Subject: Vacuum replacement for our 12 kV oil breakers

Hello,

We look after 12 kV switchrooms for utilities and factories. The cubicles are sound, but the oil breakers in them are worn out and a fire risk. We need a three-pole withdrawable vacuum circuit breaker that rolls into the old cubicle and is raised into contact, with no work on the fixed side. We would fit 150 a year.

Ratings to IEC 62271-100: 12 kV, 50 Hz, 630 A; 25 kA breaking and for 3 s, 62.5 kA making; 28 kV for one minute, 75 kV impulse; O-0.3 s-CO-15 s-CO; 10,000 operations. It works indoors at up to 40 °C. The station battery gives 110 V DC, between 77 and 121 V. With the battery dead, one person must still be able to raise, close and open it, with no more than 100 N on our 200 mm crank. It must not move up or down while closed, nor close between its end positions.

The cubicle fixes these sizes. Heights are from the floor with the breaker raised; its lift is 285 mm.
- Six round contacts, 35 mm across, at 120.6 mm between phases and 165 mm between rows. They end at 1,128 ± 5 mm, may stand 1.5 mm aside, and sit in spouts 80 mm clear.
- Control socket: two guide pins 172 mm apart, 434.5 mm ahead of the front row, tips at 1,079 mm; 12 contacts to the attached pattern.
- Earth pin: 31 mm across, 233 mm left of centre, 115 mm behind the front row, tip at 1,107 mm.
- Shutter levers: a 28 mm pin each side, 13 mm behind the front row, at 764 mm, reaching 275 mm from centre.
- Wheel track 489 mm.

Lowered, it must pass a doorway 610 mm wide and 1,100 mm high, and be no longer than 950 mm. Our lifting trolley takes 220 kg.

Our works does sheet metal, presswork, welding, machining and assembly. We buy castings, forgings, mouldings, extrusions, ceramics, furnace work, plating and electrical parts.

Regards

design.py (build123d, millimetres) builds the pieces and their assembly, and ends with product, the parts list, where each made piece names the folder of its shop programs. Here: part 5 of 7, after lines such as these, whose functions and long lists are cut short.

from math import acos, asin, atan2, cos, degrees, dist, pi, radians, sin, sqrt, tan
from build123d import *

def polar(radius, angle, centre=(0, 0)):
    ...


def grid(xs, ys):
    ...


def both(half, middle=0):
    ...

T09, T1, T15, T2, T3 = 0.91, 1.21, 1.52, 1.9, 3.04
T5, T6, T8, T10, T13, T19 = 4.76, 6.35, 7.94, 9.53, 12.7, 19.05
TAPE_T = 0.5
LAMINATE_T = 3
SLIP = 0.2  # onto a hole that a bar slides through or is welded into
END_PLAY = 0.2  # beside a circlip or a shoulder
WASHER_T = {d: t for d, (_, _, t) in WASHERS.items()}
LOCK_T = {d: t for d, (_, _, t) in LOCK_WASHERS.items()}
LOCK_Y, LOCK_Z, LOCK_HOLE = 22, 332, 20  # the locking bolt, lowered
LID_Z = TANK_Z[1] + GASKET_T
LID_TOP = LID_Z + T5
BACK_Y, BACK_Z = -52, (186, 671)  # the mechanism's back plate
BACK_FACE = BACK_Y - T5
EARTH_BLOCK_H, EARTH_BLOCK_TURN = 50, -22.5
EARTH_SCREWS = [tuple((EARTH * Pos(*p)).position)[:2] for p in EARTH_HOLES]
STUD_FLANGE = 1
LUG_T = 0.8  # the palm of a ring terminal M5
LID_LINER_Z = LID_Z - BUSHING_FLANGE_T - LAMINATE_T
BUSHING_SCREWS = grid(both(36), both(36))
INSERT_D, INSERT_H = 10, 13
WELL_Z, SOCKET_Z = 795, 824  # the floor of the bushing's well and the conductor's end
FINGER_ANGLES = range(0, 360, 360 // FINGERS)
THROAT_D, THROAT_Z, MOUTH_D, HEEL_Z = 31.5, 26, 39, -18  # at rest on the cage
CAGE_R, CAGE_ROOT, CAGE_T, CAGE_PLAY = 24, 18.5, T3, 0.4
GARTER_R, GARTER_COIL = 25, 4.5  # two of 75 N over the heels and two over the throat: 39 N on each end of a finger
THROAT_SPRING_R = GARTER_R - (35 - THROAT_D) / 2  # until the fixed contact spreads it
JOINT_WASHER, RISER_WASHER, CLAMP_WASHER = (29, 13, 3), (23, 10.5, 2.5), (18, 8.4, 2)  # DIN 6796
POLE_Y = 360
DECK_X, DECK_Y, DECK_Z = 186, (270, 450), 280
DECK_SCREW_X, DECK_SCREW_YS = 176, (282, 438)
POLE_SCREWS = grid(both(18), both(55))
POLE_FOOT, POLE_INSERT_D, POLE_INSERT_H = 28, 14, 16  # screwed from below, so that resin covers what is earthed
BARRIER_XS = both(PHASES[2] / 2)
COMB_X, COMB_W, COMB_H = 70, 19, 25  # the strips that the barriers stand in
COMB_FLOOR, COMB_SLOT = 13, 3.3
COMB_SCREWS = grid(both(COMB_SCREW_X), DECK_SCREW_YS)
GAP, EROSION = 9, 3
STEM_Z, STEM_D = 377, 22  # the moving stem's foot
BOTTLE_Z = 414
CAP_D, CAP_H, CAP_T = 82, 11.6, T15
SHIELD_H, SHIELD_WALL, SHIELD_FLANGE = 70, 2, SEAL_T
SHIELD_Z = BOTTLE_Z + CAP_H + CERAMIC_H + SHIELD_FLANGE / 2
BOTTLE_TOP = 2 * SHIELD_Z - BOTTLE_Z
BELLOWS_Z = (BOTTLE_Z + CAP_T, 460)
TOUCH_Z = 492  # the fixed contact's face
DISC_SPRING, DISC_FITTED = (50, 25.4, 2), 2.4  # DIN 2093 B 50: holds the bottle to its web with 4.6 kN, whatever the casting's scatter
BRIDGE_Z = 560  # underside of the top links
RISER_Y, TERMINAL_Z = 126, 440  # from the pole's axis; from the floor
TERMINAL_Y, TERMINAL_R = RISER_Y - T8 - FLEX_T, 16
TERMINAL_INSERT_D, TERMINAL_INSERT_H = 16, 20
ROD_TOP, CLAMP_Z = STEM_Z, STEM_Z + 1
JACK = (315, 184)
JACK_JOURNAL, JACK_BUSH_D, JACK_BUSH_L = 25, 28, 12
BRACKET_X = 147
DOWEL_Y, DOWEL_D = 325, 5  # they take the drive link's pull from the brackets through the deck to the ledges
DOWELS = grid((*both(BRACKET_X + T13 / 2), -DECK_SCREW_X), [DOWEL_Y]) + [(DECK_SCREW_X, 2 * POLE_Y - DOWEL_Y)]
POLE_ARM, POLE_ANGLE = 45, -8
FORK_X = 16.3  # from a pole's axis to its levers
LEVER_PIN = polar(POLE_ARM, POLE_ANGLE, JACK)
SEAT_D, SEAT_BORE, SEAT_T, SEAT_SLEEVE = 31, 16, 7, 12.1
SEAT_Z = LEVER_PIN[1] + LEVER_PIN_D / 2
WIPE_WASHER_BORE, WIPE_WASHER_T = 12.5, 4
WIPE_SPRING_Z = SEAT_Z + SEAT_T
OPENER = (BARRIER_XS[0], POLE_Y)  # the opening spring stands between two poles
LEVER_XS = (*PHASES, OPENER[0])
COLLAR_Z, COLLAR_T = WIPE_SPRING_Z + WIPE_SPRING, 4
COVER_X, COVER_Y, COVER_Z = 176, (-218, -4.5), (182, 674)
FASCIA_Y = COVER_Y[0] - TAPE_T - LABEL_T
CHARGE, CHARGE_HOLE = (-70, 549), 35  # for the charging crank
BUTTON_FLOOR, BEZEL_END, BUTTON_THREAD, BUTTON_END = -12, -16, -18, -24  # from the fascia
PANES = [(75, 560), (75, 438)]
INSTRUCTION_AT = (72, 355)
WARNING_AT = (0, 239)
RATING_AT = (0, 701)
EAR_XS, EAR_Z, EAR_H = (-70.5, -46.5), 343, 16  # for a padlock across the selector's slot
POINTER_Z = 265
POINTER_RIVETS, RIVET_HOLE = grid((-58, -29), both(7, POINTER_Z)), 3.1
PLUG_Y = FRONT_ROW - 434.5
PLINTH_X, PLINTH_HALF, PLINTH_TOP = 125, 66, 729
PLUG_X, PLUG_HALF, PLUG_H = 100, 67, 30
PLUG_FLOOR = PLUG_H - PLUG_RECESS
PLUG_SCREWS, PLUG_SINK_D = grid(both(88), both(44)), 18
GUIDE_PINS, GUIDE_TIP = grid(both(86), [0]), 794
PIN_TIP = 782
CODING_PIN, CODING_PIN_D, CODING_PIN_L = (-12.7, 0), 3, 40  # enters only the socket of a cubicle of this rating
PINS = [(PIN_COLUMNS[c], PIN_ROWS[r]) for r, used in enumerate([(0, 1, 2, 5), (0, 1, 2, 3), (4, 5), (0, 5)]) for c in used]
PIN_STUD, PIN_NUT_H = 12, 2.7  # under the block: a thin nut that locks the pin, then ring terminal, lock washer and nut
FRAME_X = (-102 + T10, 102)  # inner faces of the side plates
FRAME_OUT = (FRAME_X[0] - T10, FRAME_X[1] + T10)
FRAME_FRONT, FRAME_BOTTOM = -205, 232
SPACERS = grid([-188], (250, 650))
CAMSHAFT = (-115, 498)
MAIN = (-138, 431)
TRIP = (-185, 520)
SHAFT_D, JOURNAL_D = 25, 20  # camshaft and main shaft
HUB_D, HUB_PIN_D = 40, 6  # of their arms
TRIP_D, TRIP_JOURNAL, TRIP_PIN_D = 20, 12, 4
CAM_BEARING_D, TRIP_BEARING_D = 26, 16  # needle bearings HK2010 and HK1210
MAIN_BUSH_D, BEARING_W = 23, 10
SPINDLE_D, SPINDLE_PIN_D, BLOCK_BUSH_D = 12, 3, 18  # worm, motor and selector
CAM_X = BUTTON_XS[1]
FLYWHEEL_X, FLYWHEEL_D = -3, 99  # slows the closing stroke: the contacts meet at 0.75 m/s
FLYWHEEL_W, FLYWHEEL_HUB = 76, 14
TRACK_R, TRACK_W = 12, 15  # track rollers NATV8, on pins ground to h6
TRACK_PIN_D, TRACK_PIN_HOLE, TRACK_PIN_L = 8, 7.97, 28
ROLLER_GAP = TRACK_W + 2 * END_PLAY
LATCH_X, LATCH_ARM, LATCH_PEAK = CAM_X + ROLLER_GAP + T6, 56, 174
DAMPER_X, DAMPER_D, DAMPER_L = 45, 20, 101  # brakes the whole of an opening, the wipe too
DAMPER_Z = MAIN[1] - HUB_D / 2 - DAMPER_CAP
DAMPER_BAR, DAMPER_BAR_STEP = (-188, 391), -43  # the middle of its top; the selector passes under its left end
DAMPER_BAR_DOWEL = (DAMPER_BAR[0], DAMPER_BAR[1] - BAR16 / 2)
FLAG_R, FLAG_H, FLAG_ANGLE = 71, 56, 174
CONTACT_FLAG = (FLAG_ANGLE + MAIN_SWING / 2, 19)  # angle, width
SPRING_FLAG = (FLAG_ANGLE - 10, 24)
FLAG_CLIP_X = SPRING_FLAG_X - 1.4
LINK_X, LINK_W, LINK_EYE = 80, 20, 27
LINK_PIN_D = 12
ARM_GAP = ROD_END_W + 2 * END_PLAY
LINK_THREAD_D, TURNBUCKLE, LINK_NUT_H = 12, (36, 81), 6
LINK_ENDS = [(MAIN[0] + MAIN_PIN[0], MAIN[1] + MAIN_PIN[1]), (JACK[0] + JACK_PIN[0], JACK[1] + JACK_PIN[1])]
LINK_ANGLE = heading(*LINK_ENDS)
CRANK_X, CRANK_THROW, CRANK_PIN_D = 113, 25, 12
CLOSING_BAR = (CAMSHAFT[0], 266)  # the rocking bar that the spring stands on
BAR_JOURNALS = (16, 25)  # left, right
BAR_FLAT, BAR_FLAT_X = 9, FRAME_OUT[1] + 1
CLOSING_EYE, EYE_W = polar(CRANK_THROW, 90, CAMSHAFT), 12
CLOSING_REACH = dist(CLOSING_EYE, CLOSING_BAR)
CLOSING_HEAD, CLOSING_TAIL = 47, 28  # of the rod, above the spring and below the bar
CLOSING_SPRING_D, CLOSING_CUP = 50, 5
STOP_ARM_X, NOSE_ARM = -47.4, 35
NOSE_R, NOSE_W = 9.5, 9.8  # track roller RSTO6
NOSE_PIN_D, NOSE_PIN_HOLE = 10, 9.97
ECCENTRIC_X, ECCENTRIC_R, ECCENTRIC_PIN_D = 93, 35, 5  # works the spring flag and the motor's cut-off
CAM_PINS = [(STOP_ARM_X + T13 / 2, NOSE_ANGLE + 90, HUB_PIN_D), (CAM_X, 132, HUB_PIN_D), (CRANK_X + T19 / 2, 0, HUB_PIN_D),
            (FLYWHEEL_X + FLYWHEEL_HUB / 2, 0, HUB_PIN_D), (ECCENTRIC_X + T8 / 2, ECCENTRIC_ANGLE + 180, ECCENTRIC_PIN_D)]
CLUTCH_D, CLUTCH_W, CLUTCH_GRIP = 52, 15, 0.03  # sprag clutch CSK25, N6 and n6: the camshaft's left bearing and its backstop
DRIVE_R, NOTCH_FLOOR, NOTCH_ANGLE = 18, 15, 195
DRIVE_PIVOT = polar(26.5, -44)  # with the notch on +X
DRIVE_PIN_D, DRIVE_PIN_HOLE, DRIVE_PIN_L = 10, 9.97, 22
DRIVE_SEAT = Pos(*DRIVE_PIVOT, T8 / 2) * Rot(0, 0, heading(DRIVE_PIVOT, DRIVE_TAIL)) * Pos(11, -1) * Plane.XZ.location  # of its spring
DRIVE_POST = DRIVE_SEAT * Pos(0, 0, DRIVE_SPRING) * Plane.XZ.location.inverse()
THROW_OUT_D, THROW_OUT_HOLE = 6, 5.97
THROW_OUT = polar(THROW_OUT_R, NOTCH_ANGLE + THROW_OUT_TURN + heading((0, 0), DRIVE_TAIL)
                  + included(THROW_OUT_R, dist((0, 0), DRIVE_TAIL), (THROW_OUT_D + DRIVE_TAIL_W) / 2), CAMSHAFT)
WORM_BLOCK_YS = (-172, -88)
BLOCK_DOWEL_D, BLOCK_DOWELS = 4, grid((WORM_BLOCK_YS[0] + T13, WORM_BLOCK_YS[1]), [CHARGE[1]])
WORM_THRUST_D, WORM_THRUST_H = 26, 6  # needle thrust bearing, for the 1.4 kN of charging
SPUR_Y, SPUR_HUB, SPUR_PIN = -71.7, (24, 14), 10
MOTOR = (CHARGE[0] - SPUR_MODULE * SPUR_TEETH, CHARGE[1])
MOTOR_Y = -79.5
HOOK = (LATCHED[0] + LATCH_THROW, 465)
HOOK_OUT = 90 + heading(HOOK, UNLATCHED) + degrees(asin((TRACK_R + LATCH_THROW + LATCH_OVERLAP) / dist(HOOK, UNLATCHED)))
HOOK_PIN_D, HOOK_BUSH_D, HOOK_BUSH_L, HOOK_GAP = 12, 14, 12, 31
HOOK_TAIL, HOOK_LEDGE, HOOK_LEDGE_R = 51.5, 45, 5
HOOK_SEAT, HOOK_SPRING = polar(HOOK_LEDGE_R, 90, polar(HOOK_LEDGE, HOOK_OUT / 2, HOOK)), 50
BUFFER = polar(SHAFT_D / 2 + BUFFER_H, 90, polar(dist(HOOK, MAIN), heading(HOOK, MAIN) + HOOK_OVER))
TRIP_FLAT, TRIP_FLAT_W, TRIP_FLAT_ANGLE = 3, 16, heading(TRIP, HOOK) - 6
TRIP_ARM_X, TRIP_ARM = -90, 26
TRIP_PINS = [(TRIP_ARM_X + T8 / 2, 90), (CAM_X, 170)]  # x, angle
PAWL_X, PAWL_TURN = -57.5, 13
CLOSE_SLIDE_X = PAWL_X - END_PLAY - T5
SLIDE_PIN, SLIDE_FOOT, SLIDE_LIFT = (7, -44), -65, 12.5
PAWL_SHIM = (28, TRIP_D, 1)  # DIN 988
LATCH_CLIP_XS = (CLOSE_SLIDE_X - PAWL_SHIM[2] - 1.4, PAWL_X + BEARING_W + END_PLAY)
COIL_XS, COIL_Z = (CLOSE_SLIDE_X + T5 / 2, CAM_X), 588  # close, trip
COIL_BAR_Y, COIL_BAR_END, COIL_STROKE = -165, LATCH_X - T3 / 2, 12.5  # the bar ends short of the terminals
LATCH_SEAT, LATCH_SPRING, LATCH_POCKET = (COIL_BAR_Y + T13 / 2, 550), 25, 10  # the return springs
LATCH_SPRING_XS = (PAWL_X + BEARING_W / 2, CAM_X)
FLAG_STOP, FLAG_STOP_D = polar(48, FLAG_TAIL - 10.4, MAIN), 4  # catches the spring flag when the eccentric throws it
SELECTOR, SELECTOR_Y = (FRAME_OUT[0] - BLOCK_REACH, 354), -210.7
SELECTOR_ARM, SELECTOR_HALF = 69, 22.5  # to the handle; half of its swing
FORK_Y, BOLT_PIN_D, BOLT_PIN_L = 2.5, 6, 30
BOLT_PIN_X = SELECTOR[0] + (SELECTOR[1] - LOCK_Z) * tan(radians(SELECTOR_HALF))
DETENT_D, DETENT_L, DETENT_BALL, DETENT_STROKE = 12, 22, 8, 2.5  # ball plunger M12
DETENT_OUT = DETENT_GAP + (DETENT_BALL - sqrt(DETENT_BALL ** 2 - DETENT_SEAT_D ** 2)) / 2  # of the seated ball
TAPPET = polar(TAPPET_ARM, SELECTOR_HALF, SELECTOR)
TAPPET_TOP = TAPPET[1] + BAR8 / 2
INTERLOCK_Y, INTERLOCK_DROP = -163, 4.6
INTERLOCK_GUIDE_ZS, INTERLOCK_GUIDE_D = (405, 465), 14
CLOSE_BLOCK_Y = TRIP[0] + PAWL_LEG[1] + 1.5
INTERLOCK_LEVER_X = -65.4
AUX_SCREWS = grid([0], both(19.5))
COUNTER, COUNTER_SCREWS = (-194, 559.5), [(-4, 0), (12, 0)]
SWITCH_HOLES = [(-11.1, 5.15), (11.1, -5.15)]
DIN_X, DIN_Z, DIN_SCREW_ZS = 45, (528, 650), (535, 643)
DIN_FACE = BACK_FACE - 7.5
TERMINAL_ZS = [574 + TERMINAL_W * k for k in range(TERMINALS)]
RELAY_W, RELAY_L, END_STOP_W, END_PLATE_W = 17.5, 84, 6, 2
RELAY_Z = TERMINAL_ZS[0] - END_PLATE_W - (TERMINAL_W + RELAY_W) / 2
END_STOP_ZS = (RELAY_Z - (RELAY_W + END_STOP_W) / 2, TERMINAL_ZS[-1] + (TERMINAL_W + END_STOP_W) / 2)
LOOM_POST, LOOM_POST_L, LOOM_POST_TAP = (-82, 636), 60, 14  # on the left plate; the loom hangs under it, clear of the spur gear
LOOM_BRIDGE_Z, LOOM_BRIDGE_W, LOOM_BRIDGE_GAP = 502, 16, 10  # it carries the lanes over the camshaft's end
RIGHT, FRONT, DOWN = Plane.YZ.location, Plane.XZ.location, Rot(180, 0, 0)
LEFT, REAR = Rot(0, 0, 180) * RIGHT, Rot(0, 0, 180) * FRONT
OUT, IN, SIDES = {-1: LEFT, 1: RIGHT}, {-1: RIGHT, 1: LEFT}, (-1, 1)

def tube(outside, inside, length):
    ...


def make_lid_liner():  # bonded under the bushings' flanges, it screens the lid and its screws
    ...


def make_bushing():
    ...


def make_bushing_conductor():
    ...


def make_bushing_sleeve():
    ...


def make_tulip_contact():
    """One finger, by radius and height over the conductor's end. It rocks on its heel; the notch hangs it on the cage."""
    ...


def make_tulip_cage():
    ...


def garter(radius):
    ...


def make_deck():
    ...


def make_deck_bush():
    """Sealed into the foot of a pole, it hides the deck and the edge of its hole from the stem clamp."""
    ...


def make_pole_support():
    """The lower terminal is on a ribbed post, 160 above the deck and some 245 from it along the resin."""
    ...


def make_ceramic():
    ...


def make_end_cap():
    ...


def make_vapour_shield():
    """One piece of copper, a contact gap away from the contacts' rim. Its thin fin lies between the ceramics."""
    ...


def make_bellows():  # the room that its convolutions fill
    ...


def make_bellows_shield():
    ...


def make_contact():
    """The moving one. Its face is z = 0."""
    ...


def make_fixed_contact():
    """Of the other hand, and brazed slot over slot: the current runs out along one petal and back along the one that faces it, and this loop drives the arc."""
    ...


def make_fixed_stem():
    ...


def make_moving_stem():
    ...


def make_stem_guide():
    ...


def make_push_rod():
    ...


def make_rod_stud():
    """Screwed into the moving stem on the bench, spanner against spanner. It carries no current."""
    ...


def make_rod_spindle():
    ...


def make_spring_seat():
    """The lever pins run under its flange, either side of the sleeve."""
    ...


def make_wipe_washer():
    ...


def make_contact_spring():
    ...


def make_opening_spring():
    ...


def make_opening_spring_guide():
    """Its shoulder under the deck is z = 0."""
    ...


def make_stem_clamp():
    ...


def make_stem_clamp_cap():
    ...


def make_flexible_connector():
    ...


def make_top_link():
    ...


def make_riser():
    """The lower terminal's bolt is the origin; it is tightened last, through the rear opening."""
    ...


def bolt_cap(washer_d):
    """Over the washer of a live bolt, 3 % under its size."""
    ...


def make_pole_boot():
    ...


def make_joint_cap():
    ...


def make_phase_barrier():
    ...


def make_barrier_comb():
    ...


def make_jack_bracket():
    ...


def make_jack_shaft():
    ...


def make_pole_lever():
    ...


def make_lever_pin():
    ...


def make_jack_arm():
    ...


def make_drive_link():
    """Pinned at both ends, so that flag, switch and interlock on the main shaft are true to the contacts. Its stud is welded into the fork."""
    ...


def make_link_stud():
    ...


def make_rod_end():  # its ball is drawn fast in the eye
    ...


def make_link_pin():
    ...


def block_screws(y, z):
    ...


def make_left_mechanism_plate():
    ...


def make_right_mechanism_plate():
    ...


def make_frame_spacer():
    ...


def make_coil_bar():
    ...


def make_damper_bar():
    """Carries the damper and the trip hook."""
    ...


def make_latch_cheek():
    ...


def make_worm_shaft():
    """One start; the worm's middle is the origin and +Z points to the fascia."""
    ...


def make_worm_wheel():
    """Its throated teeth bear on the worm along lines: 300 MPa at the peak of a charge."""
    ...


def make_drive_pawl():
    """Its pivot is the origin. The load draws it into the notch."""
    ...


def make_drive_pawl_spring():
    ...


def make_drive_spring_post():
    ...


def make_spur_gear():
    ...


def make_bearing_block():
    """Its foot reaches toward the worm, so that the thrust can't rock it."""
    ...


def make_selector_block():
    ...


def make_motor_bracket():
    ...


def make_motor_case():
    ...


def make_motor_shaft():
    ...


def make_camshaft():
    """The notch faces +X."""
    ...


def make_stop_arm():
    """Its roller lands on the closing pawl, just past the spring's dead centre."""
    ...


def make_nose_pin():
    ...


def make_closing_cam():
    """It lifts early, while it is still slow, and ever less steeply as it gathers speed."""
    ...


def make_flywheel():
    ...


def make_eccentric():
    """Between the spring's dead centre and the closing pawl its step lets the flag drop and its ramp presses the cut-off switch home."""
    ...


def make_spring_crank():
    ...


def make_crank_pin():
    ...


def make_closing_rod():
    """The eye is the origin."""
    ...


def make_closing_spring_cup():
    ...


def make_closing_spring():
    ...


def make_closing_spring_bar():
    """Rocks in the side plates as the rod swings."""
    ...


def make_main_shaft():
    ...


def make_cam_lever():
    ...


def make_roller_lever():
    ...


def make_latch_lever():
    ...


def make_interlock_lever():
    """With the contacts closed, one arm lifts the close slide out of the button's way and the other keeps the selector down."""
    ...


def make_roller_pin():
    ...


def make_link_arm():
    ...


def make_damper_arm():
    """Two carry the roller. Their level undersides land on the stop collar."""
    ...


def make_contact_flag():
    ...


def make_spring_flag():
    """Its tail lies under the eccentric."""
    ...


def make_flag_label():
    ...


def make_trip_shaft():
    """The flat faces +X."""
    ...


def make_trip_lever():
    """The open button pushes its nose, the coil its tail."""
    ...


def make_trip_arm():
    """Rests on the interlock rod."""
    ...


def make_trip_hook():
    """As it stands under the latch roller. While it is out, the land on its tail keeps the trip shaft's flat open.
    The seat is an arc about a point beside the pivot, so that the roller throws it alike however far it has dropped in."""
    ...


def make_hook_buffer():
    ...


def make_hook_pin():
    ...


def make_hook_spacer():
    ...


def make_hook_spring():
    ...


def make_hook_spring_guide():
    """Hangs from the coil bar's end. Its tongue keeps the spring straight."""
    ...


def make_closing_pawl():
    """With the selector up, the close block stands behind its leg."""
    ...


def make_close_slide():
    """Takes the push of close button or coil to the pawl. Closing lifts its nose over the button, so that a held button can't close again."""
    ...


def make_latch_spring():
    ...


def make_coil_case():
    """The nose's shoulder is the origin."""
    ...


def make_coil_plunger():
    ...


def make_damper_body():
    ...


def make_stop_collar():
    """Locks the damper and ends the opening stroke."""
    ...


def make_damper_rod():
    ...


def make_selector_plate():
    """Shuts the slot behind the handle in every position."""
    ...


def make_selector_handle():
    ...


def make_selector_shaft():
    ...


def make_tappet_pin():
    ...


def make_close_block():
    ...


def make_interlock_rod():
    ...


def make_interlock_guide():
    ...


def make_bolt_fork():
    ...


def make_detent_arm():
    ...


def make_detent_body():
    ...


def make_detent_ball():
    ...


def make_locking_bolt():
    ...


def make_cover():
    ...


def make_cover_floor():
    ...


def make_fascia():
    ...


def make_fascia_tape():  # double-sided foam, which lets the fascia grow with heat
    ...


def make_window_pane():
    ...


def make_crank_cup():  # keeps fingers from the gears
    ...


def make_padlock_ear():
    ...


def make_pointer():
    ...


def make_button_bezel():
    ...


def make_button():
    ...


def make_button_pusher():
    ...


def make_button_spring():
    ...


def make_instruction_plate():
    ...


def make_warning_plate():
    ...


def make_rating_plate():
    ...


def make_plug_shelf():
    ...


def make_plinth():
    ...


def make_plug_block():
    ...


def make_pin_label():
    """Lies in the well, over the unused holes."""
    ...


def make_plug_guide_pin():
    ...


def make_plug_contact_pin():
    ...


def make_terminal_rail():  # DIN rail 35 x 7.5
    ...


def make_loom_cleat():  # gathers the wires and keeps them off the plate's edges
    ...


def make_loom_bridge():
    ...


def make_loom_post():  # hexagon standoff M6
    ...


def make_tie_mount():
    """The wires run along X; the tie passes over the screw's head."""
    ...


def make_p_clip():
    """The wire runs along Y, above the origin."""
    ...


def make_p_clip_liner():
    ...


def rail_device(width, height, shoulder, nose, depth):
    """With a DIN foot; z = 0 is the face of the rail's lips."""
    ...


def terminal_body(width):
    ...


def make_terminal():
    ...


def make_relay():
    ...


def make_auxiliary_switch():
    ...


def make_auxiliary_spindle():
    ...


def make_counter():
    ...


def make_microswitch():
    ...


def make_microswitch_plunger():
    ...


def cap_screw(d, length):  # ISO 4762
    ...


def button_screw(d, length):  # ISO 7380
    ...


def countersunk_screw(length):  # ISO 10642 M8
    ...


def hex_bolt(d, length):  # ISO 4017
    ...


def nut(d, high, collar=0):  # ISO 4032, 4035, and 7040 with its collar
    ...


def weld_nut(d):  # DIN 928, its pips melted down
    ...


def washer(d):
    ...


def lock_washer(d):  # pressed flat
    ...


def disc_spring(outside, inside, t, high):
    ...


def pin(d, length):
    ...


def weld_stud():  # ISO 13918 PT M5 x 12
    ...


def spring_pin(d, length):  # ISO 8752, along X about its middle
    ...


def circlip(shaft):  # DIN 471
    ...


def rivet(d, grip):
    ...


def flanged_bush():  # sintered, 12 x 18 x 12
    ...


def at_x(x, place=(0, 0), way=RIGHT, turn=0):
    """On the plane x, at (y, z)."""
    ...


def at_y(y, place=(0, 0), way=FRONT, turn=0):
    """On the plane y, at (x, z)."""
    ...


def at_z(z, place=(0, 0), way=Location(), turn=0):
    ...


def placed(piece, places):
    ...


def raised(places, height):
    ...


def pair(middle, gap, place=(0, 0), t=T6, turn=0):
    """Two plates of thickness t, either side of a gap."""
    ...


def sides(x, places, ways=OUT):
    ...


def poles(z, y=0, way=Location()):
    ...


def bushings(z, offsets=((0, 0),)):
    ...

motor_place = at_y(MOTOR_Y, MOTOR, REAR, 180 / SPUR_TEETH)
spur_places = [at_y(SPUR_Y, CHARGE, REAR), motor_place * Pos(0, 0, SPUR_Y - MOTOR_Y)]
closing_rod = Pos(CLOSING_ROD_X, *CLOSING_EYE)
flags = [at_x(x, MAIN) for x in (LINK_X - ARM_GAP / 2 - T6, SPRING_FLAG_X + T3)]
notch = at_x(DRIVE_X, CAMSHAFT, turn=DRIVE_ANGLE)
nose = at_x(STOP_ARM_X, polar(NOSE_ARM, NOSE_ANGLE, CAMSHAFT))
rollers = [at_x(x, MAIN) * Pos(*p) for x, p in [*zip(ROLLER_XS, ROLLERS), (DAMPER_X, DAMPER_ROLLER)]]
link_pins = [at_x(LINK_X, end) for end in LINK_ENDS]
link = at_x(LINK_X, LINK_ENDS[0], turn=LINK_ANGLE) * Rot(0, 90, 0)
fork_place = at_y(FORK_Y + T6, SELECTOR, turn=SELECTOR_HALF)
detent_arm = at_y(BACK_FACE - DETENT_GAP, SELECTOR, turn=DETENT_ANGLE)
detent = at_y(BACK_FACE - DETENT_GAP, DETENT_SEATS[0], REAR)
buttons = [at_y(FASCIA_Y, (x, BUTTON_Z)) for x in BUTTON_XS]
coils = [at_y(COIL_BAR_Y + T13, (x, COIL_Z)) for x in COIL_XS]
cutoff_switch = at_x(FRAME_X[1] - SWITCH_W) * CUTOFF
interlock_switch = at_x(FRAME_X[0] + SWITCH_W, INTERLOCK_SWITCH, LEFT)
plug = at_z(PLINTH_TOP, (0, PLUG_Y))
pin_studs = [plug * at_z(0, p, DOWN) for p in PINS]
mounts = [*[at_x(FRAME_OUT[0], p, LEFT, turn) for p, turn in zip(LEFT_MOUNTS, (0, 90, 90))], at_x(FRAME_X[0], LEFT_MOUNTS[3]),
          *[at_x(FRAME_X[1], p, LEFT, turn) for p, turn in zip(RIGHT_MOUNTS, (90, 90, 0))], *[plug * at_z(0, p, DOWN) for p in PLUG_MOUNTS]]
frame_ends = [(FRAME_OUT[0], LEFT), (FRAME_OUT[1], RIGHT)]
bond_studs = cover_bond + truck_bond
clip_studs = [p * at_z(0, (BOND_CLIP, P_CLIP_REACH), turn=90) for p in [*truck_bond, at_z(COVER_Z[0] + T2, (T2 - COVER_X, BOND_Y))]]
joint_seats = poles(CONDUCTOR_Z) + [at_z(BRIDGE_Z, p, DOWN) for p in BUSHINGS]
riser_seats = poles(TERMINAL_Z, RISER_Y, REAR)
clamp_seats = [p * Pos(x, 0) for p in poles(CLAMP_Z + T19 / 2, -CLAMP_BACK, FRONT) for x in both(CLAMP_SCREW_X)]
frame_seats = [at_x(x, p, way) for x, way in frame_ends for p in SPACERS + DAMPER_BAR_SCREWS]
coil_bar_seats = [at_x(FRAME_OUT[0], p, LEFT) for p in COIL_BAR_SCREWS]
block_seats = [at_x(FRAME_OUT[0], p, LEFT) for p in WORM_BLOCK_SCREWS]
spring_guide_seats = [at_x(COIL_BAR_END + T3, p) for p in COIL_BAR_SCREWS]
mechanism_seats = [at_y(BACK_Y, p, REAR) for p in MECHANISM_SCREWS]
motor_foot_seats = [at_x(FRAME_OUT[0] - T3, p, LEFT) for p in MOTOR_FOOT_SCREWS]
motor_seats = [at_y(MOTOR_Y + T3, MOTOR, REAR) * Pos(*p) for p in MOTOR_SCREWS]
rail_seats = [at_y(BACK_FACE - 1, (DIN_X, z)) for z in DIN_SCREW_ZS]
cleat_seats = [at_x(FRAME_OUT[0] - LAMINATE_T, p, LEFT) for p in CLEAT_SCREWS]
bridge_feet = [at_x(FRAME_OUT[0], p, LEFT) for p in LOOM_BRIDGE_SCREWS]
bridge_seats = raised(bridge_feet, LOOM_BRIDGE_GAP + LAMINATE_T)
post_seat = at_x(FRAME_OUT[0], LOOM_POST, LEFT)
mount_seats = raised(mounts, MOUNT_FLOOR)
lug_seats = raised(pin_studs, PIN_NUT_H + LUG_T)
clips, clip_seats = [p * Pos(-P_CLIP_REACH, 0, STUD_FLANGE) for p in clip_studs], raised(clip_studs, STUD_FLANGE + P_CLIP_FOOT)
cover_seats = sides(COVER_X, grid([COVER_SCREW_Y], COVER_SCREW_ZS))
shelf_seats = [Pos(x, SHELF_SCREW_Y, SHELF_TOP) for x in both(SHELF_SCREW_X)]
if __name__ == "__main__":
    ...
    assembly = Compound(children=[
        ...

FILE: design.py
        at_z(LID_TOP + EARTH_BLOCK_H, EARTH_SCREWS[0]) * button_screw(10, 75),  # Earth lug screw
        at_z(LID_TOP + EARTH_BLOCK_H, EARTH_SCREWS[1]) * button_screw(10, 65),  # Earth block screw
        at_z(LID_Z, EARTH_SCREWS[1], DOWN) * weld_nut(10),  # Earth block nut
        *placed(make_bushing(), bushings(LID_Z)),  # Bushing
        *placed(make_bushing_conductor(), bushings(LID_Z)),  # Bushing conductor
        *placed(tube(INSERT_D, 6, INSERT_H), bushings(LID_Z - INSERT_H, BUSHING_SCREWS)),  # Bushing insert
        *placed(button_screw(6, 16), bushings(LID_TOP, BUSHING_SCREWS)),  # Bushing screw
        *placed(make_bushing_sleeve(), bushings(LID_TOP)),  # Bushing sleeve
        at_z(LID_LINER_Z) * make_lid_liner(),  # Lid liner
        *placed(make_tulip_contact(), [p * Rot(0, 0, angle) * FRONT for p in bushings(SOCKET_Z) for angle in FINGER_ANGLES]),  # Tulip contact
        *placed(make_tulip_cage(), bushings(SOCKET_Z)),  # Tulip cage
        *placed(garter(GARTER_R), [p * at_z(z) for p in bushings(SOCKET_Z + HEEL_Z) for z in both(GARTER_COIL / 2)]),  # Garter spring
        *placed(garter(THROAT_SPRING_R), [p * at_z(z) for p in bushings(SOCKET_Z + THROAT_Z) for z in both(GARTER_COIL / 2)]),  # Throat garter spring
        *placed(button_screw(8, 16), bushings(SOCKET_Z + CAGE_T)),  # Tulip screw

        at_z(DECK_Z) * make_deck(),  # Deck
        *placed(cap_screw(8, 30), [at_z(DECK_Z, p) for p in grid(both(DECK_SCREW_X), DECK_SCREW_YS)]),  # Deck screw
        *placed(weld_nut(8), [at_z(DECK_Z - T13 - T6, p, DOWN) for p in grid(both(DECK_SCREW_X), DECK_SCREW_YS)]),  # Deck nut
        *placed(spring_pin(DOWEL_D, 20), [at_z(DECK_Z - 10.5, p, Rot(0, 90, 0)) for p in DOWELS]),  # Deck dowel
        *placed(make_pole_support(), poles(DECK_Z)),  # Pole support
        *placed(make_deck_bush(), poles(DECK_Z)),  # Deck bush
        *placed(tube(TERMINAL_INSERT_D, 10, TERMINAL_INSERT_H), poles(TERMINAL_Z, TERMINAL_Y, FRONT)),  # Terminal insert
        *placed(tube(POLE_INSERT_D, 8, POLE_INSERT_H), [p * Pos(*q) for p in poles(DECK_Z) for q in POLE_SCREWS]),  # Pole insert
        *placed(cap_screw(8, 25), [p * Pos(*q) * DOWN for p in poles(DECK_Z - T13) for q in POLE_SCREWS]),  # Pole screw
        *placed(make_ceramic(), poles(BOTTLE_Z + CAP_H) + poles(SHIELD_Z + SHIELD_FLANGE / 2)),  # Ceramic
        *placed(make_end_cap(), poles(BOTTLE_Z) + poles(BOTTLE_TOP, way=DOWN)),  # End cap
        *placed(make_vapour_shield(), poles(SHIELD_Z)),  # Vapour shield
        *placed(tube(50, 40, 0.5), poles(BOTTLE_TOP - CAP_T, way=DOWN)),  # Getter
        *placed(make_contact(), poles(TOUCH_Z - GAP, way=DOWN)),  # Contact
        *placed(make_fixed_contact(), poles(TOUCH_Z)),  # Fixed contact
        *placed(make_fixed_stem(), poles(BOTTLE_TOP)),  # Fixed stem
        *placed(make_moving_stem(), poles(STEM_Z)),  # Moving stem
        *placed(make_bellows(), poles(BELLOWS_Z[0])),  # Bellows
        *placed(make_bellows_shield(), poles(BELLOWS_Z[1], way=DOWN)),  # Bellows shield
        *placed(make_stem_guide(), poles(BOTTLE_Z)),  # Stem guide
        *placed(disc_spring(*DISC_SPRING, DISC_FITTED), poles(BRIDGE_Z - DISC_FITTED)),  # Interrupter disc spring
        *placed(make_stem_clamp(), poles(CLAMP_Z)),  # Stem clamp
        *placed(make_stem_clamp_cap(), poles(CLAMP_Z, way=Rot(0, 0, 180))),  # Stem clamp cap
        *placed(tube(*CLAMP_WASHER), clamp_seats),  # Stem clamp washer
        *placed(cap_screw(8, 45), raised(clamp_seats, CLAMP_WASHER[2])),  # Stem clamp screw
        *placed(make_flexible_connector(), poles(CLAMP_Z)),  # Flexible connector
        *placed(make_rod_stud(), poles(ROD_TOP)),  # Rod stud
        *placed(make_push_rod(), poles(COLLAR_Z + COLLAR_T)),  # Push rod
        *placed(make_rod_spindle(), poles(COLLAR_Z)),  # Rod spindle

        *placed(make_contact_spring(), poles(WIPE_SPRING_Z)),  # Contact spring
        *placed(make_spring_seat(), [Pos(x, POLE_Y, SEAT_Z) for x in LEVER_XS]),  # Spring seat
        *placed(make_wipe_washer(), poles(SEAT_Z - SEAT_SLEEVE, way=DOWN)),  # Wipe washer
        *placed(nut(12, 10.8, 3.6), poles(SEAT_Z - SEAT_SLEEVE - WIPE_WASHER_T, way=DOWN)),  # Wipe nut
        at_z(WIPE_SPRING_Z, OPENER) * make_opening_spring(),  # Opening spring
        at_z(DECK_Z - T13, OPENER) * make_opening_spring_guide(),  # Opening spring guide
        *placed(make_top_link(), poles(BRIDGE_Z)),  # Top link
        *placed(make_riser(), poles(TERMINAL_Z, RISER_Y, FRONT)),  # Riser
        *placed(tube(*JOINT_WASHER), joint_seats),  # Joint washer
        *placed(hex_bolt(12, 35), raised(joint_seats, JOINT_WASHER[2])),  # Joint bolt
        *placed(make_pole_boot(), joint_seats[:3]),  # Pole boot
        *placed(make_joint_cap(), joint_seats[3:]),  # Joint cap
        *placed(tube(*RISER_WASHER), riser_seats),  # Riser washer
        *placed(hex_bolt(10, 35), raised(riser_seats, RISER_WASHER[2])),  # Riser bolt
        *placed(bolt_cap(RISER_WASHER[0]), riser_seats),  # Riser cap
        *placed(make_barrier_comb(), [Pos(0, y, DECK_Z) for y in DECK_SCREW_YS]),  # Barrier comb
        *placed(washer(6), [at_z(DECK_Z + COMB_H, p) for p in COMB_SCREWS]),  # Comb washer
        *placed(cap_screw(6, 35), [at_z(DECK_Z + COMB_H + WASHER_T[6], p) for p in COMB_SCREWS]),  # Comb screw
        *placed(make_phase_barrier(), [at_x(x, (POLE_Y, DECK_Z + COMB_FLOOR)) for x in BARRIER_XS]),  # Phase barrier
        *placed(make_jack_bracket(), pair(0, 2 * BRACKET_X, JACK, T13)),  # Jack bracket
        *placed(cap_screw(8, 30), [at_z(DECK_Z, p) for p in grid(both(BRACKET_X + T13 / 2), DECK_SCREW_YS)]),  # Bracket screw
        *placed(tube(JACK_BUSH_D, JACK_JOURNAL, JACK_BUSH_L), sides(BRACKET_X + 0.35, [JACK])),  # Jack bush
        at_x(0, JACK) * make_jack_shaft(),  # Jack shaft
        *placed(make_pole_lever(), [p for x in LEVER_XS for p in pair(x, 2 * FORK_X, JACK, turn=POLE_ANGLE)]),  # Pole lever
        *placed(make_lever_pin(), [Pos(x, 0) * p for x in LEVER_XS for p in sides(FORK_X, [LEVER_PIN], IN)]),  # Lever pin
        *placed(make_jack_arm(), pair(LINK_X, ARM_GAP, JACK)),  # Jack arm
        at_x(LINK_X - T10 / 2, LINK_ENDS[0], turn=LINK_ANGLE) * make_drive_link(),  # Drive link
        link * make_link_stud(),  # Link stud
        link * make_rod_end(),  # Rod end
        link * at_z(TURNBUCKLE[0]) * nut(LINK_THREAD_D, TURNBUCKLE[1] - TURNBUCKLE[0]),  # Turnbuckle
        link * at_z(TURNBUCKLE[0], way=DOWN) * nut(LINK_THREAD_D, LINK_NUT_H),  # Rod end lock nut
        link * at_z(TURNBUCKLE[1]) * nut(LINK_THREAD_D, LINK_NUT_H),  # Link lock nut
        *placed(make_link_pin(), link_pins),  # Link pin
        *placed(circlip(LINK_PIN_D), [p * Pos(0, 0, ARM_GAP / 2 + T6 + END_PLAY) for p in link_pins]),  # Link circlip

        at_x(FRAME_OUT[0]) * make_left_mechanism_plate(),  # Left mechanism plate
        at_x(FRAME_X[1]) * make_right_mechanism_plate(),  # Right mechanism plate
        *placed(make_frame_spacer(), [at_x(0, p) for p in SPACERS]),  # Frame spacer
        at_x(0, (LATCH_SEAT[0], COIL_Z)) * make_coil_bar(),  # Coil bar
        *placed(lock_washer(6), coil_bar_seats),  # Coil bar lock washer
        *placed(cap_screw(6, 20), raised(coil_bar_seats, LOCK_T[6])),  # Coil bar screw
        at_x(0, DAMPER_BAR) * make_damper_bar(),  # Damper bar
        *placed(spring_pin(DOWEL_D, 20), [Pos(x - s * 0.5, *DAMPER_BAR_DOWEL) for s, x in zip(SIDES, FRAME_X)]),  # Damper bar dowel
        *placed(make_latch_cheek(), pair(LATCH_X, HOOK_GAP, HOOK, T8)),  # Latch cheek
        *placed(lock_washer(6), frame_seats),  # Frame lock washer
        *placed(cap_screw(6, 20), raised(frame_seats, LOCK_T[6])),  # Frame screw
        *placed(lock_washer(6), mechanism_seats),  # Mechanism lock washer
        *placed(cap_screw(6, 16), raised(mechanism_seats, LOCK_T[6])),  # Mechanism screw
        at_x(FRAME_OUT[1], CAMSHAFT, LEFT) * tube(CAM_BEARING_D, JOURNAL_D, BEARING_W),  # Shaft bearing
        *placed(tube(MAIN_BUSH_D, JOURNAL_D, BEARING_W), [at_x(x, MAIN, way) * DOWN for x, way in frame_ends]),  # Main shaft bush
        *placed(tube(TRIP_BEARING_D, TRIP_JOURNAL, BEARING_W), [at_x(x, TRIP, way) * DOWN for x, way in frame_ends]),  # Trip shaft bearing
        *placed(make_bearing_block(), [at_y(WORM_BLOCK_YS[0], CHARGE, REAR, 180), at_y(WORM_BLOCK_YS[1] + T13, CHARGE)]),  # Bearing block
        at_y(FRAME_FRONT, SELECTOR, REAR) * make_selector_block(),  # Selector block
        *placed(flanged_bush(), [at_y(WORM_BLOCK_YS[0] + T13, CHARGE, REAR), at_y(FRAME_FRONT, SELECTOR)]),  # Block bush
        at_y(WORM_BLOCK_YS[1] + T13, CHARGE) * tube(BLOCK_BUSH_D, SPINDLE_D, 12),  # Rear block bush
        at_y(WORM_BLOCK_YS[1], CHARGE) * tube(WORM_THRUST_D, SPINDLE_D + SLIP, WORM_THRUST_H / 2),  # Worm thrust bearing
        at_y(WORM_BLOCK_YS[1] - WORM_THRUST_H / 2, CHARGE) * tube(WORM_THRUST_D, SPINDLE_D, WORM_THRUST_H / 2),  # Worm thrust bearing shaft washer
        *placed(lock_washer(5), block_seats),  # Block lock washer
        *placed(cap_screw(5, 20), raised(block_seats, LOCK_T[5])),  # Block screw
        *placed(spring_pin(BLOCK_DOWEL_D, 16), [Pos(FRAME_X[0] - 2, *p) for p in BLOCK_DOWELS]),  # Block dowel
        *placed(button_screw(5, 16), [at_x(FRAME_X[0], p) for p in block_screws(FRAME_FRONT, SELECTOR[1])]),  # Selector block screw
        at_y(CAMSHAFT[0], CHARGE) * make_worm_shaft(),  # Worm shaft
        at_x(CHARGE[0], CAMSHAFT) * make_worm_wheel(),  # Worm wheel
        notch * Pos(*DRIVE_PIVOT) * make_drive_pawl(),  # Drive pawl
        notch * Pos(*DRIVE_PIVOT) * pin(DRIVE_PIN_D, DRIVE_PIN_L),  # Drive pawl pin
        notch * DRIVE_SEAT * make_drive_pawl_spring(),  # Drive pawl spring
        notch * DRIVE_POST * make_drive_spring_post(),  # Drive spring post
        at_x(FRAME_OUT[0], THROW_OUT) * pin(THROW_OUT_D, DRIVE_PIN_L),  # Throw out pin
        at_x(FRAME_OUT[0], CAMSHAFT) * tube(CLUTCH_D, 38.1, CLUTCH_W),  # One way clutch
        at_x(FRAME_OUT[0], CAMSHAFT) * tube(38, SHAFT_D, CLUTCH_W),  # One way clutch inner ring
        *placed(make_spur_gear(), spur_places),  # Spur gear
        *placed(spring_pin(SPINDLE_PIN_D, 20), [p * Pos(0, 0, SPUR_PIN) * Rot(0, 0, 90) for p in spur_places]),  # Spur gear pin
        at_y(MOTOR_Y + T3, MOTOR) * make_motor_bracket(),  # Motor bracket
        *placed(lock_washer(5), motor_foot_seats),  # Motor bracket lock washer
        *placed(button_screw(5, 12), raised(motor_foot_seats, LOCK_T[5])),  # Motor bracket screw
        at_y(MOTOR_Y, MOTOR, REAR) * make_motor_case(),  # Charging motor case
        motor_place * make_motor_shaft(),  # Charging motor shaft
        *placed(lock_washer(5), motor_seats),  # Motor lock washer
        *placed(button_screw(5, 12), raised(motor_seats, LOCK_T[5])),  # Motor screw
        at_x(0, CAMSHAFT, turn=NOTCH_ANGLE) * make_camshaft(),  # Camshaft
        at_x(STOP_ARM_X, CAMSHAFT) * make_stop_arm(),  # Stop arm
        nose * make_nose_pin(),  # Nose pin
        nose * at_z(-END_PLAY - NOSE_W) * tube(2 * NOSE_R, NOSE_PIN_D, NOSE_W),  # Nose roller
        at_x(CAM_X - T13 / 2, CAMSHAFT) * make_closing_cam(),  # Closing cam
        at_x(FLYWHEEL_X + FLYWHEEL_HUB + FLYWHEEL_W, CAMSHAFT, LEFT) * make_flywheel(),  # Flywheel
        at_x(ECCENTRIC_X, CAMSHAFT) * make_eccentric(),  # Eccentric
        at_x(CRANK_X, CAMSHAFT) * make_spring_crank(),  # Spring crank
        *placed(spring_pin(HUB_PIN_D, HUB_D), [at_x(x, CAMSHAFT, turn=angle) for x, angle, _ in CAM_PINS[:4]]),  # Camshaft pin
        at_x(CAM_PINS[4][0], CAMSHAFT, turn=CAM_PINS[4][1]) * spring_pin(ECCENTRIC_PIN_D, 36),  # Eccentric pin
        closing_rod * RIGHT * make_crank_pin(),  # Crank pin
        closing_rod * RIGHT * Pos(0, 0, EYE_W / 2 + END_PLAY) * circlip(CRANK_PIN_D),  # Crank circlip
        closing_rod * make_closing_rod(),  # Closing rod
        closing_rod * at_x(-BEARING_W / 2) * tube(TRIP_BEARING_D, CRANK_PIN_D, BEARING_W),  # Crank bearing
        *placed(make_closing_spring_cup(), [closing_rod * at_z(-CLOSING_HEAD, way=DOWN), closing_rod * at_z(BAR_FLAT - CLOSING_REACH)]),  # Closing spring cup
        closing_rod * at_z(BAR_FLAT + CLOSING_CUP - CLOSING_REACH) * make_closing_spring(),  # Closing spring
        at_x(0, CLOSING_BAR, turn=90) * make_closing_spring_bar(),  # Closing spring bar
        at_x(FRAME_OUT[0] - 1.2, CLOSING_BAR) * circlip(BAR_JOURNALS[0]),  # Spring bar circlip
        closing_rod * at_z(-CLOSING_REACH - BAR_FLAT - 1, way=DOWN) * nut(12, 10.8, 3.6),  # Closing rod nut
        at_x(0, MAIN) * make_main_shaft(),  # Main shaft
        at_x(CAM_X - ROLLER_GAP / 2 - T6, MAIN) * make_cam_lever(),  # Cam lever
        at_x(CAM_X + ROLLER_GAP / 2, MAIN) * make_roller_lever(),  # Roller lever
        at_x(LATCH_X + ROLLER_GAP / 2, MAIN) * make_latch_lever(),  # Latch lever
        at_x(INTERLOCK_LEVER_X, MAIN) * make_interlock_lever(),  # Interlock lever
        *placed(tube(2 * TRACK_R, TRACK_PIN_D, TRACK_W), raised(rollers, -TRACK_W / 2)),  # Track roller
        *placed(make_roller_pin(), raised(rollers, -TRACK_PIN_L / 2)),  # Roller pin
        *placed(make_link_arm(), pair(LINK_X, ARM_GAP, MAIN)),  # Link arm
        *placed(make_damper_arm(), pair(DAMPER_X, ROLLER_GAP, MAIN)),  # Damper arm
        Pos(DAMPER_X, DAMPER_BAR[0], DAMPER_Z) * make_damper_body(),  # Damper body
        Pos(DAMPER_X, DAMPER_BAR[0], DAMPER_Z) * make_damper_rod(),  # Damper rod
        at_z(DAMPER_BAR[1], (DAMPER_X, DAMPER_BAR[0])) * make_stop_collar(),  # Stop collar
        flags[0] * make_contact_flag(),  # Contact flag
        flags[1] * make_spring_flag(),  # Spring flag
        *placed(make_flag_label(), [p * Rot(0, 0, angle) * at_x(FLAG_R, (0, -width / 2)) for p, (angle, width) in zip(flags, (CONTACT_FLAG, SPRING_FLAG))]),  # Flag label
        Pos(FRAME_X[1] + 1, *FLAG_STOP) * spring_pin(FLAG_STOP_D, 16),  # Flag stop pin
        at_x(FLAG_CLIP_X, MAIN) * circlip(SHAFT_D),  # Flag circlip
        at_x(0, TRIP, turn=TRIP_FLAT_ANGLE) * make_trip_shaft(),  # Trip shaft
        at_x(LATCH_X - T13 / 2, HOOK, turn=HOOK_OUT) * make_trip_hook(),  # Trip hook
        at_x(LATCH_X, HOOK, turn=HOOK_OUT) * Pos(*BUFFER) * FRONT * make_hook_buffer(),  # Hook buffer
        at_x(LATCH_X - HOOK_BUSH_L / 2, HOOK) * tube(HOOK_BUSH_D, HOOK_PIN_D, HOOK_BUSH_L),  # Hook bush
        *placed(make_hook_spacer(), [Pos(LATCH_X, 0) * p for p in sides(HOOK_GAP / 2, [HOOK], IN)]),  # Hook spacer
        at_x(LATCH_X, HOOK) * make_hook_pin(),  # Hook pin
        at_x(LATCH_X + HOOK_GAP / 2 + T8 + END_PLAY, HOOK) * circlip(HOOK_PIN_D),  # Hook circlip
        Pos(LATCH_X, *HOOK_SEAT) * make_hook_spring(),  # Hook spring
        at_x(LATCH_X, polar(HOOK_LEDGE, HOOK_OUT / 2, HOOK), turn=90 + HOOK_OUT / 2) * Pos(3, 0) * spring_pin(TRIP_PIN_D, 12),  # Hook spring pin
        at_x(COIL_BAR_END) * make_hook_spring_guide(),  # Hook spring guide
        *placed(lock_washer(6), spring_guide_seats),  # Spring guide lock washer
        *placed(cap_screw(6, 12), raised(spring_guide_seats, LOCK_T[6])),  # Spring guide screw
        at_x(TRIP_ARM_X, TRIP) * make_trip_arm(),  # Trip arm
        at_x(CAM_X - T8 / 2, TRIP) * make_trip_lever(),  # Trip lever
        *placed(spring_pin(TRIP_PIN_D, 28), [at_x(x, TRIP, turn=angle) for x, angle in TRIP_PINS]),  # Trip shaft pin
        at_x(PAWL_X, TRIP) * make_closing_pawl(),  # Closing pawl
        at_x(PAWL_X, TRIP) * tube(CAM_BEARING_D, TRIP_D, BEARING_W),  # Pawl bearing
        at_x(CLOSE_SLIDE_X, TRIP) * make_close_slide(),  # Close slide
        Pos(PAWL_X + 2, *TRIP) * Pos(0, *SLIDE_PIN) * spring_pin(TRIP_PIN_D, 16),  # Close slide pin
        at_x(CLOSE_SLIDE_X - END_PLAY, TRIP, LEFT) * tube(*PAWL_SHIM),  # Pawl shim
        *placed(circlip(TRIP_D), [at_x(x, TRIP) for x in LATCH_CLIP_XS]),  # Pawl circlip
        *placed(make_latch_spring(), [Pos(x, *LATCH_SEAT) for x in LATCH_SPRING_XS]),  # Latch spring
        *placed(spring_pin(TRIP_PIN_D, 8), [Pos(x, *LATCH_SEAT) * at_z(-1, way=Rot(0, 90, 0)) for x in LATCH_SPRING_XS]),  # Latch spring pin
        *placed(make_coil_case(), coils),  # Release solenoid case
        *placed(make_coil_plunger(), coils),  # Release solenoid plunger

        at_y(SELECTOR_Y, SELECTOR) * make_selector_plate(),  # Selector plate
        at_y(SELECTOR_Y - T3, polar(SELECTOR_ARM, SELECTOR_HALF, SELECTOR)) * make_selector_handle(),  # Selector handle
        at_y(SELECTOR_Y, SELECTOR, REAR) * make_selector_shaft(),  # Selector shaft
        at_y(SELECTOR_Y, TAPPET, REAR) * make_tappet_pin(),  # Tappet pin
        at_y(CLOSE_BLOCK_Y + T3) * make_close_block(),  # Close block
        *placed(washer(SPINDLE_D), [at_y(FRAME_FRONT - 3, SELECTOR), at_y(FRAME_FRONT + T13, SELECTOR, REAR)]),  # Selector washer
        at_y(FRAME_FRONT + T13 + WASHER_T[SPINDLE_D], SELECTOR, REAR) * circlip(SPINDLE_D),  # Selector circlip
        fork_place * make_bolt_fork(),  # Bolt fork
        fork_place * Pos(0, 0, T6 / 2) * spring_pin(SPINDLE_PIN_D, 20),  # Fork pin
        detent_arm * make_detent_arm(),  # Detent arm
        detent_arm * at_z(T13 / 2, turn=90) * spring_pin(SPINDLE_PIN_D, 20),  # Detent pin
        detent * make_detent_body(),  # Detent body
        detent * at_z(DETENT_OUT - DETENT_STROKE) * make_detent_ball(),  # Detent ball
        at_x(BOLT_PIN_X, (LOCK_Y, LOCK_Z)) * make_locking_bolt(),  # Locking bolt
        at_y(LOCK_Y + 7, (BOLT_PIN_X, LOCK_Z)) * pin(BOLT_PIN_D, BOLT_PIN_L),  # Locking bolt pin
        Pos(TAPPET[0], INTERLOCK_Y, TAPPET_TOP) * make_interlock_rod(),  # Interlock rod
        *placed(make_interlock_guide(), [at_x(FRAME_X[0], (INTERLOCK_Y, z)) for z in INTERLOCK_GUIDE_ZS]),  # Interlock guide

        at_x(FRAME_OUT[0], MAIN, LEFT) * make_auxiliary_switch(),  # Auxiliary switch
        at_x(FRAME_OUT[0], MAIN, LEFT) * make_auxiliary_spindle(),  # Auxiliary switch spindle
        *placed(cap_screw(4, 16), [at_x(FRAME_X[0], MAIN) * Pos(*p) for p in AUX_SCREWS]),  # Auxiliary switch screw
        at_x(FRAME_X[1], COUNTER) * make_counter(),  # Counter
        *placed(cap_screw(4, 16), [at_x(FRAME_OUT[1], COUNTER) * Pos(*p) for p in COUNTER_SCREWS]),  # Counter screw
        cutoff_switch * make_microswitch(),  # Cutoff switch
        cutoff_switch * make_microswitch_plunger(),  # Cutoff switch plunger
        *placed(cap_screw(3, 16), [cutoff_switch * Pos(*p) * DOWN for p in SWITCH_HOLES]),  # Cutoff switch screw
        interlock_switch * make_microswitch(),  # Interlock switch
        interlock_switch * make_microswitch_plunger(),  # Interlock switch plunger
        *placed(cap_screw(3, 16), [interlock_switch * Pos(*p) * DOWN for p in SWITCH_HOLES]),  # Interlock switch screw
        at_y(BACK_FACE, (DIN_X, DIN_Z[0])) * make_terminal_rail(),  # Terminal rail
        *placed(lock_washer(5), rail_seats),  # Terminal rail lock washer
        *placed(button_screw(5, 8), raised(rail_seats, LOCK_T[5])),  # Terminal rail screw
        *placed(make_terminal(), [at_y(DIN_FACE, (DIN_X, z)) for z in TERMINAL_ZS]),  # Terminal
        at_y(DIN_FACE, (DIN_X, RELAY_Z)) * make_relay(),  # Anti pump relay
        at_y(DIN_FACE, (DIN_X, RELAY_Z + (RELAY_W + END_PLATE_W) / 2)) * terminal_body(END_PLATE_W),  # End plate
        *placed(rail_device(END_STOP_W, 45, 20, 30, 28), [at_y(DIN_FACE, (DIN_X, z)) for z in END_STOP_ZS]),  # End stop
        at_x(FRAME_OUT[0] - LAMINATE_T) * make_loom_cleat(),  # Loom cleat
        *placed(lock_washer(5), cleat_seats),  # Cleat lock washer
        *placed(button_screw(5, 12), raised(cleat_seats, LOCK_T[5])),  # Cleat screw
        *placed(tube(10, 5.3, LOOM_BRIDGE_GAP), bridge_feet),  # Loom bridge spacer
        at_x(FRAME_OUT[0] - LOOM_BRIDGE_GAP - LAMINATE_T) * make_loom_bridge(),  # Loom bridge
        *placed(lock_washer(5), bridge_seats),  # Loom bridge lock washer
        *placed(cap_screw(5, 20), raised(bridge_seats, LOCK_T[5])),  # Loom bridge screw
        at_x(FRAME_X[0], LOOM_POST, turn=90) * make_loom_post(),  # Loom post

        post_seat * lock_washer(6),  # Loom post lock washer
        post_seat * at_z(LOCK_T[6]) * cap_screw(6, 20),  # Loom post screw
        *placed(make_tie_mount(), mounts),  # Tie mount
        *placed(lock_washer(5), mount_seats),  # Tie mount lock washer
        *placed(button_screw(5, 12), raised(mount_seats, LOCK_T[5])),  # Tie mount screw

        at_y(COVER_Y[0]) * make_cover(),  # Cover
        Pos(0, COVER_Y[0] + T2, COVER_Z[0]) * make_cover_floor(),  # Cover floor
        *placed(lock_washer(6), cover_seats),  # Cover lock washer
        *placed(button_screw(6, 16), raised(cover_seats, LOCK_T[6])),  # Cover screw
        *placed(weld_nut(6), [p * at_z(-T2 - T5, way=DOWN) for p in cover_seats]),  # Cover nut
        *placed(weld_stud(), bond_studs),  # Bond stud
        *placed(lock_washer(5), raised(bond_studs, STUD_FLANGE + LUG_T)),  # Bond lock washer
        *placed(nut(5, 4.7), raised(bond_studs, STUD_FLANGE + LUG_T + LOCK_T[5])),  # Bond nut
        *placed(weld_stud(), clip_studs),  # Clip stud
        *placed(make_p_clip(), clips),  # P clip
        *placed(make_p_clip_liner(), clips),  # P clip liner
        *placed(lock_washer(5), clip_seats),  # Clip lock washer
        *placed(nut(5, 4.7), raised(clip_seats, LOCK_T[5])),  # Clip nut
        at_y(COVER_Y[0]) * make_fascia_tape(),  # Fascia tape
        at_y(COVER_Y[0] - TAPE_T) * make_fascia(),  # Fascia
        *placed(make_window_pane(), [at_y(COVER_Y[0] + T2, p, REAR) for p in PANES]),  # Window pane
        at_y(COVER_Y[0] + T2, CHARGE, REAR) * make_crank_cup(),  # Crank cup
        *placed(make_padlock_ear(), [at_x(x, (COVER_Y[0], EAR_Z)) for x in EAR_XS]),  # Padlock ear
        at_x(T1 + T2 - COVER_X, (0, POINTER_Z)) * make_pointer(),  # Pointer
        *placed(rivet(3, T1 + T2), [at_x(-COVER_X, p, LEFT) for p in POINTER_RIVETS]),  # Pointer rivet
        *placed(make_button_bezel(), buttons),  # Button bezel
        *placed(nut(22, 5), [p * at_z(FASCIA_Y - COVER_Y[0] - T2, way=DOWN) for p in buttons]),  # Bezel nut
        buttons[0] * make_button(),  # Close button
        buttons[1] * make_button(),  # Open button
        *placed(make_button_pusher(), buttons),  # Button pusher
        *placed(make_button_spring(), [p * at_z(BUTTON_FLOOR) for p in buttons]),  # Button spring
        at_y(FASCIA_Y, INSTRUCTION_AT) * make_instruction_plate(),  # Instruction plate
        at_y(FASCIA_Y, WARNING_AT) * make_warning_plate(),  # Warning plate
        Pos(0, PLUG_Y, BACK_Z[1]) * make_plug_shelf(),  # Plug shelf
        *placed(lock_washer(6), shelf_seats),  # Shelf lock washer
        *placed(button_screw(6, 16), raised(shelf_seats, LOCK_T[6])),  # Shelf screw
        plug * make_plinth(),  # Plinth
        at_y(PLUG_Y - PLINTH_HALF, RATING_AT) * make_rating_plate(),  # Rating plate
        plug * make_plug_block(),  # Plug block
        plug * at_z(PLUG_FLOOR) * make_pin_label(),  # Pin label
        *placed(countersunk_screw(40), [plug * at_z(PLUG_H, p) for p in PLUG_SCREWS]),  # Plug screw
        *placed(nut(8, 6.8), [plug * at_z(-T2, p, DOWN) for p in PLUG_SCREWS]),  # Plug nut
        *placed(make_plug_guide_pin(), [plug * at_z(PLUG_FLOOR, p) for p in GUIDE_PINS]),  # Plug guide pin
        plug * at_z(PIN_TIP - PLINTH_TOP - CODING_PIN_L, CODING_PIN) * pin(CODING_PIN_D, CODING_PIN_L),  # Coding pin
        *placed(make_plug_contact_pin(), [plug * at_z(PLUG_FLOOR, p) for p in PINS]),  # Plug contact pin
        *placed(nut(5, PIN_NUT_H), pin_studs),  # Pin nut
        *placed(lock_washer(5), lug_seats),  # Lug lock washer
        *placed(nut(5, 4.7), raised(lug_seats, LOCK_T[5])),  # Lug nut
    ])

    STEEL, STRONG, SHEET, TURNING, CASE_STEEL = "mild steel S235", "structural steel S355", "steel DC01", "free-cutting steel 11SMnPb30", "case-hardening steel 16MnCr5"
    GREY, ZINC, BLACK, RESIN, IVORY = "#787c6b paint", "zinc steel", "blackened steel", "#5a2214 plastic", "#fdf0dc plastic"
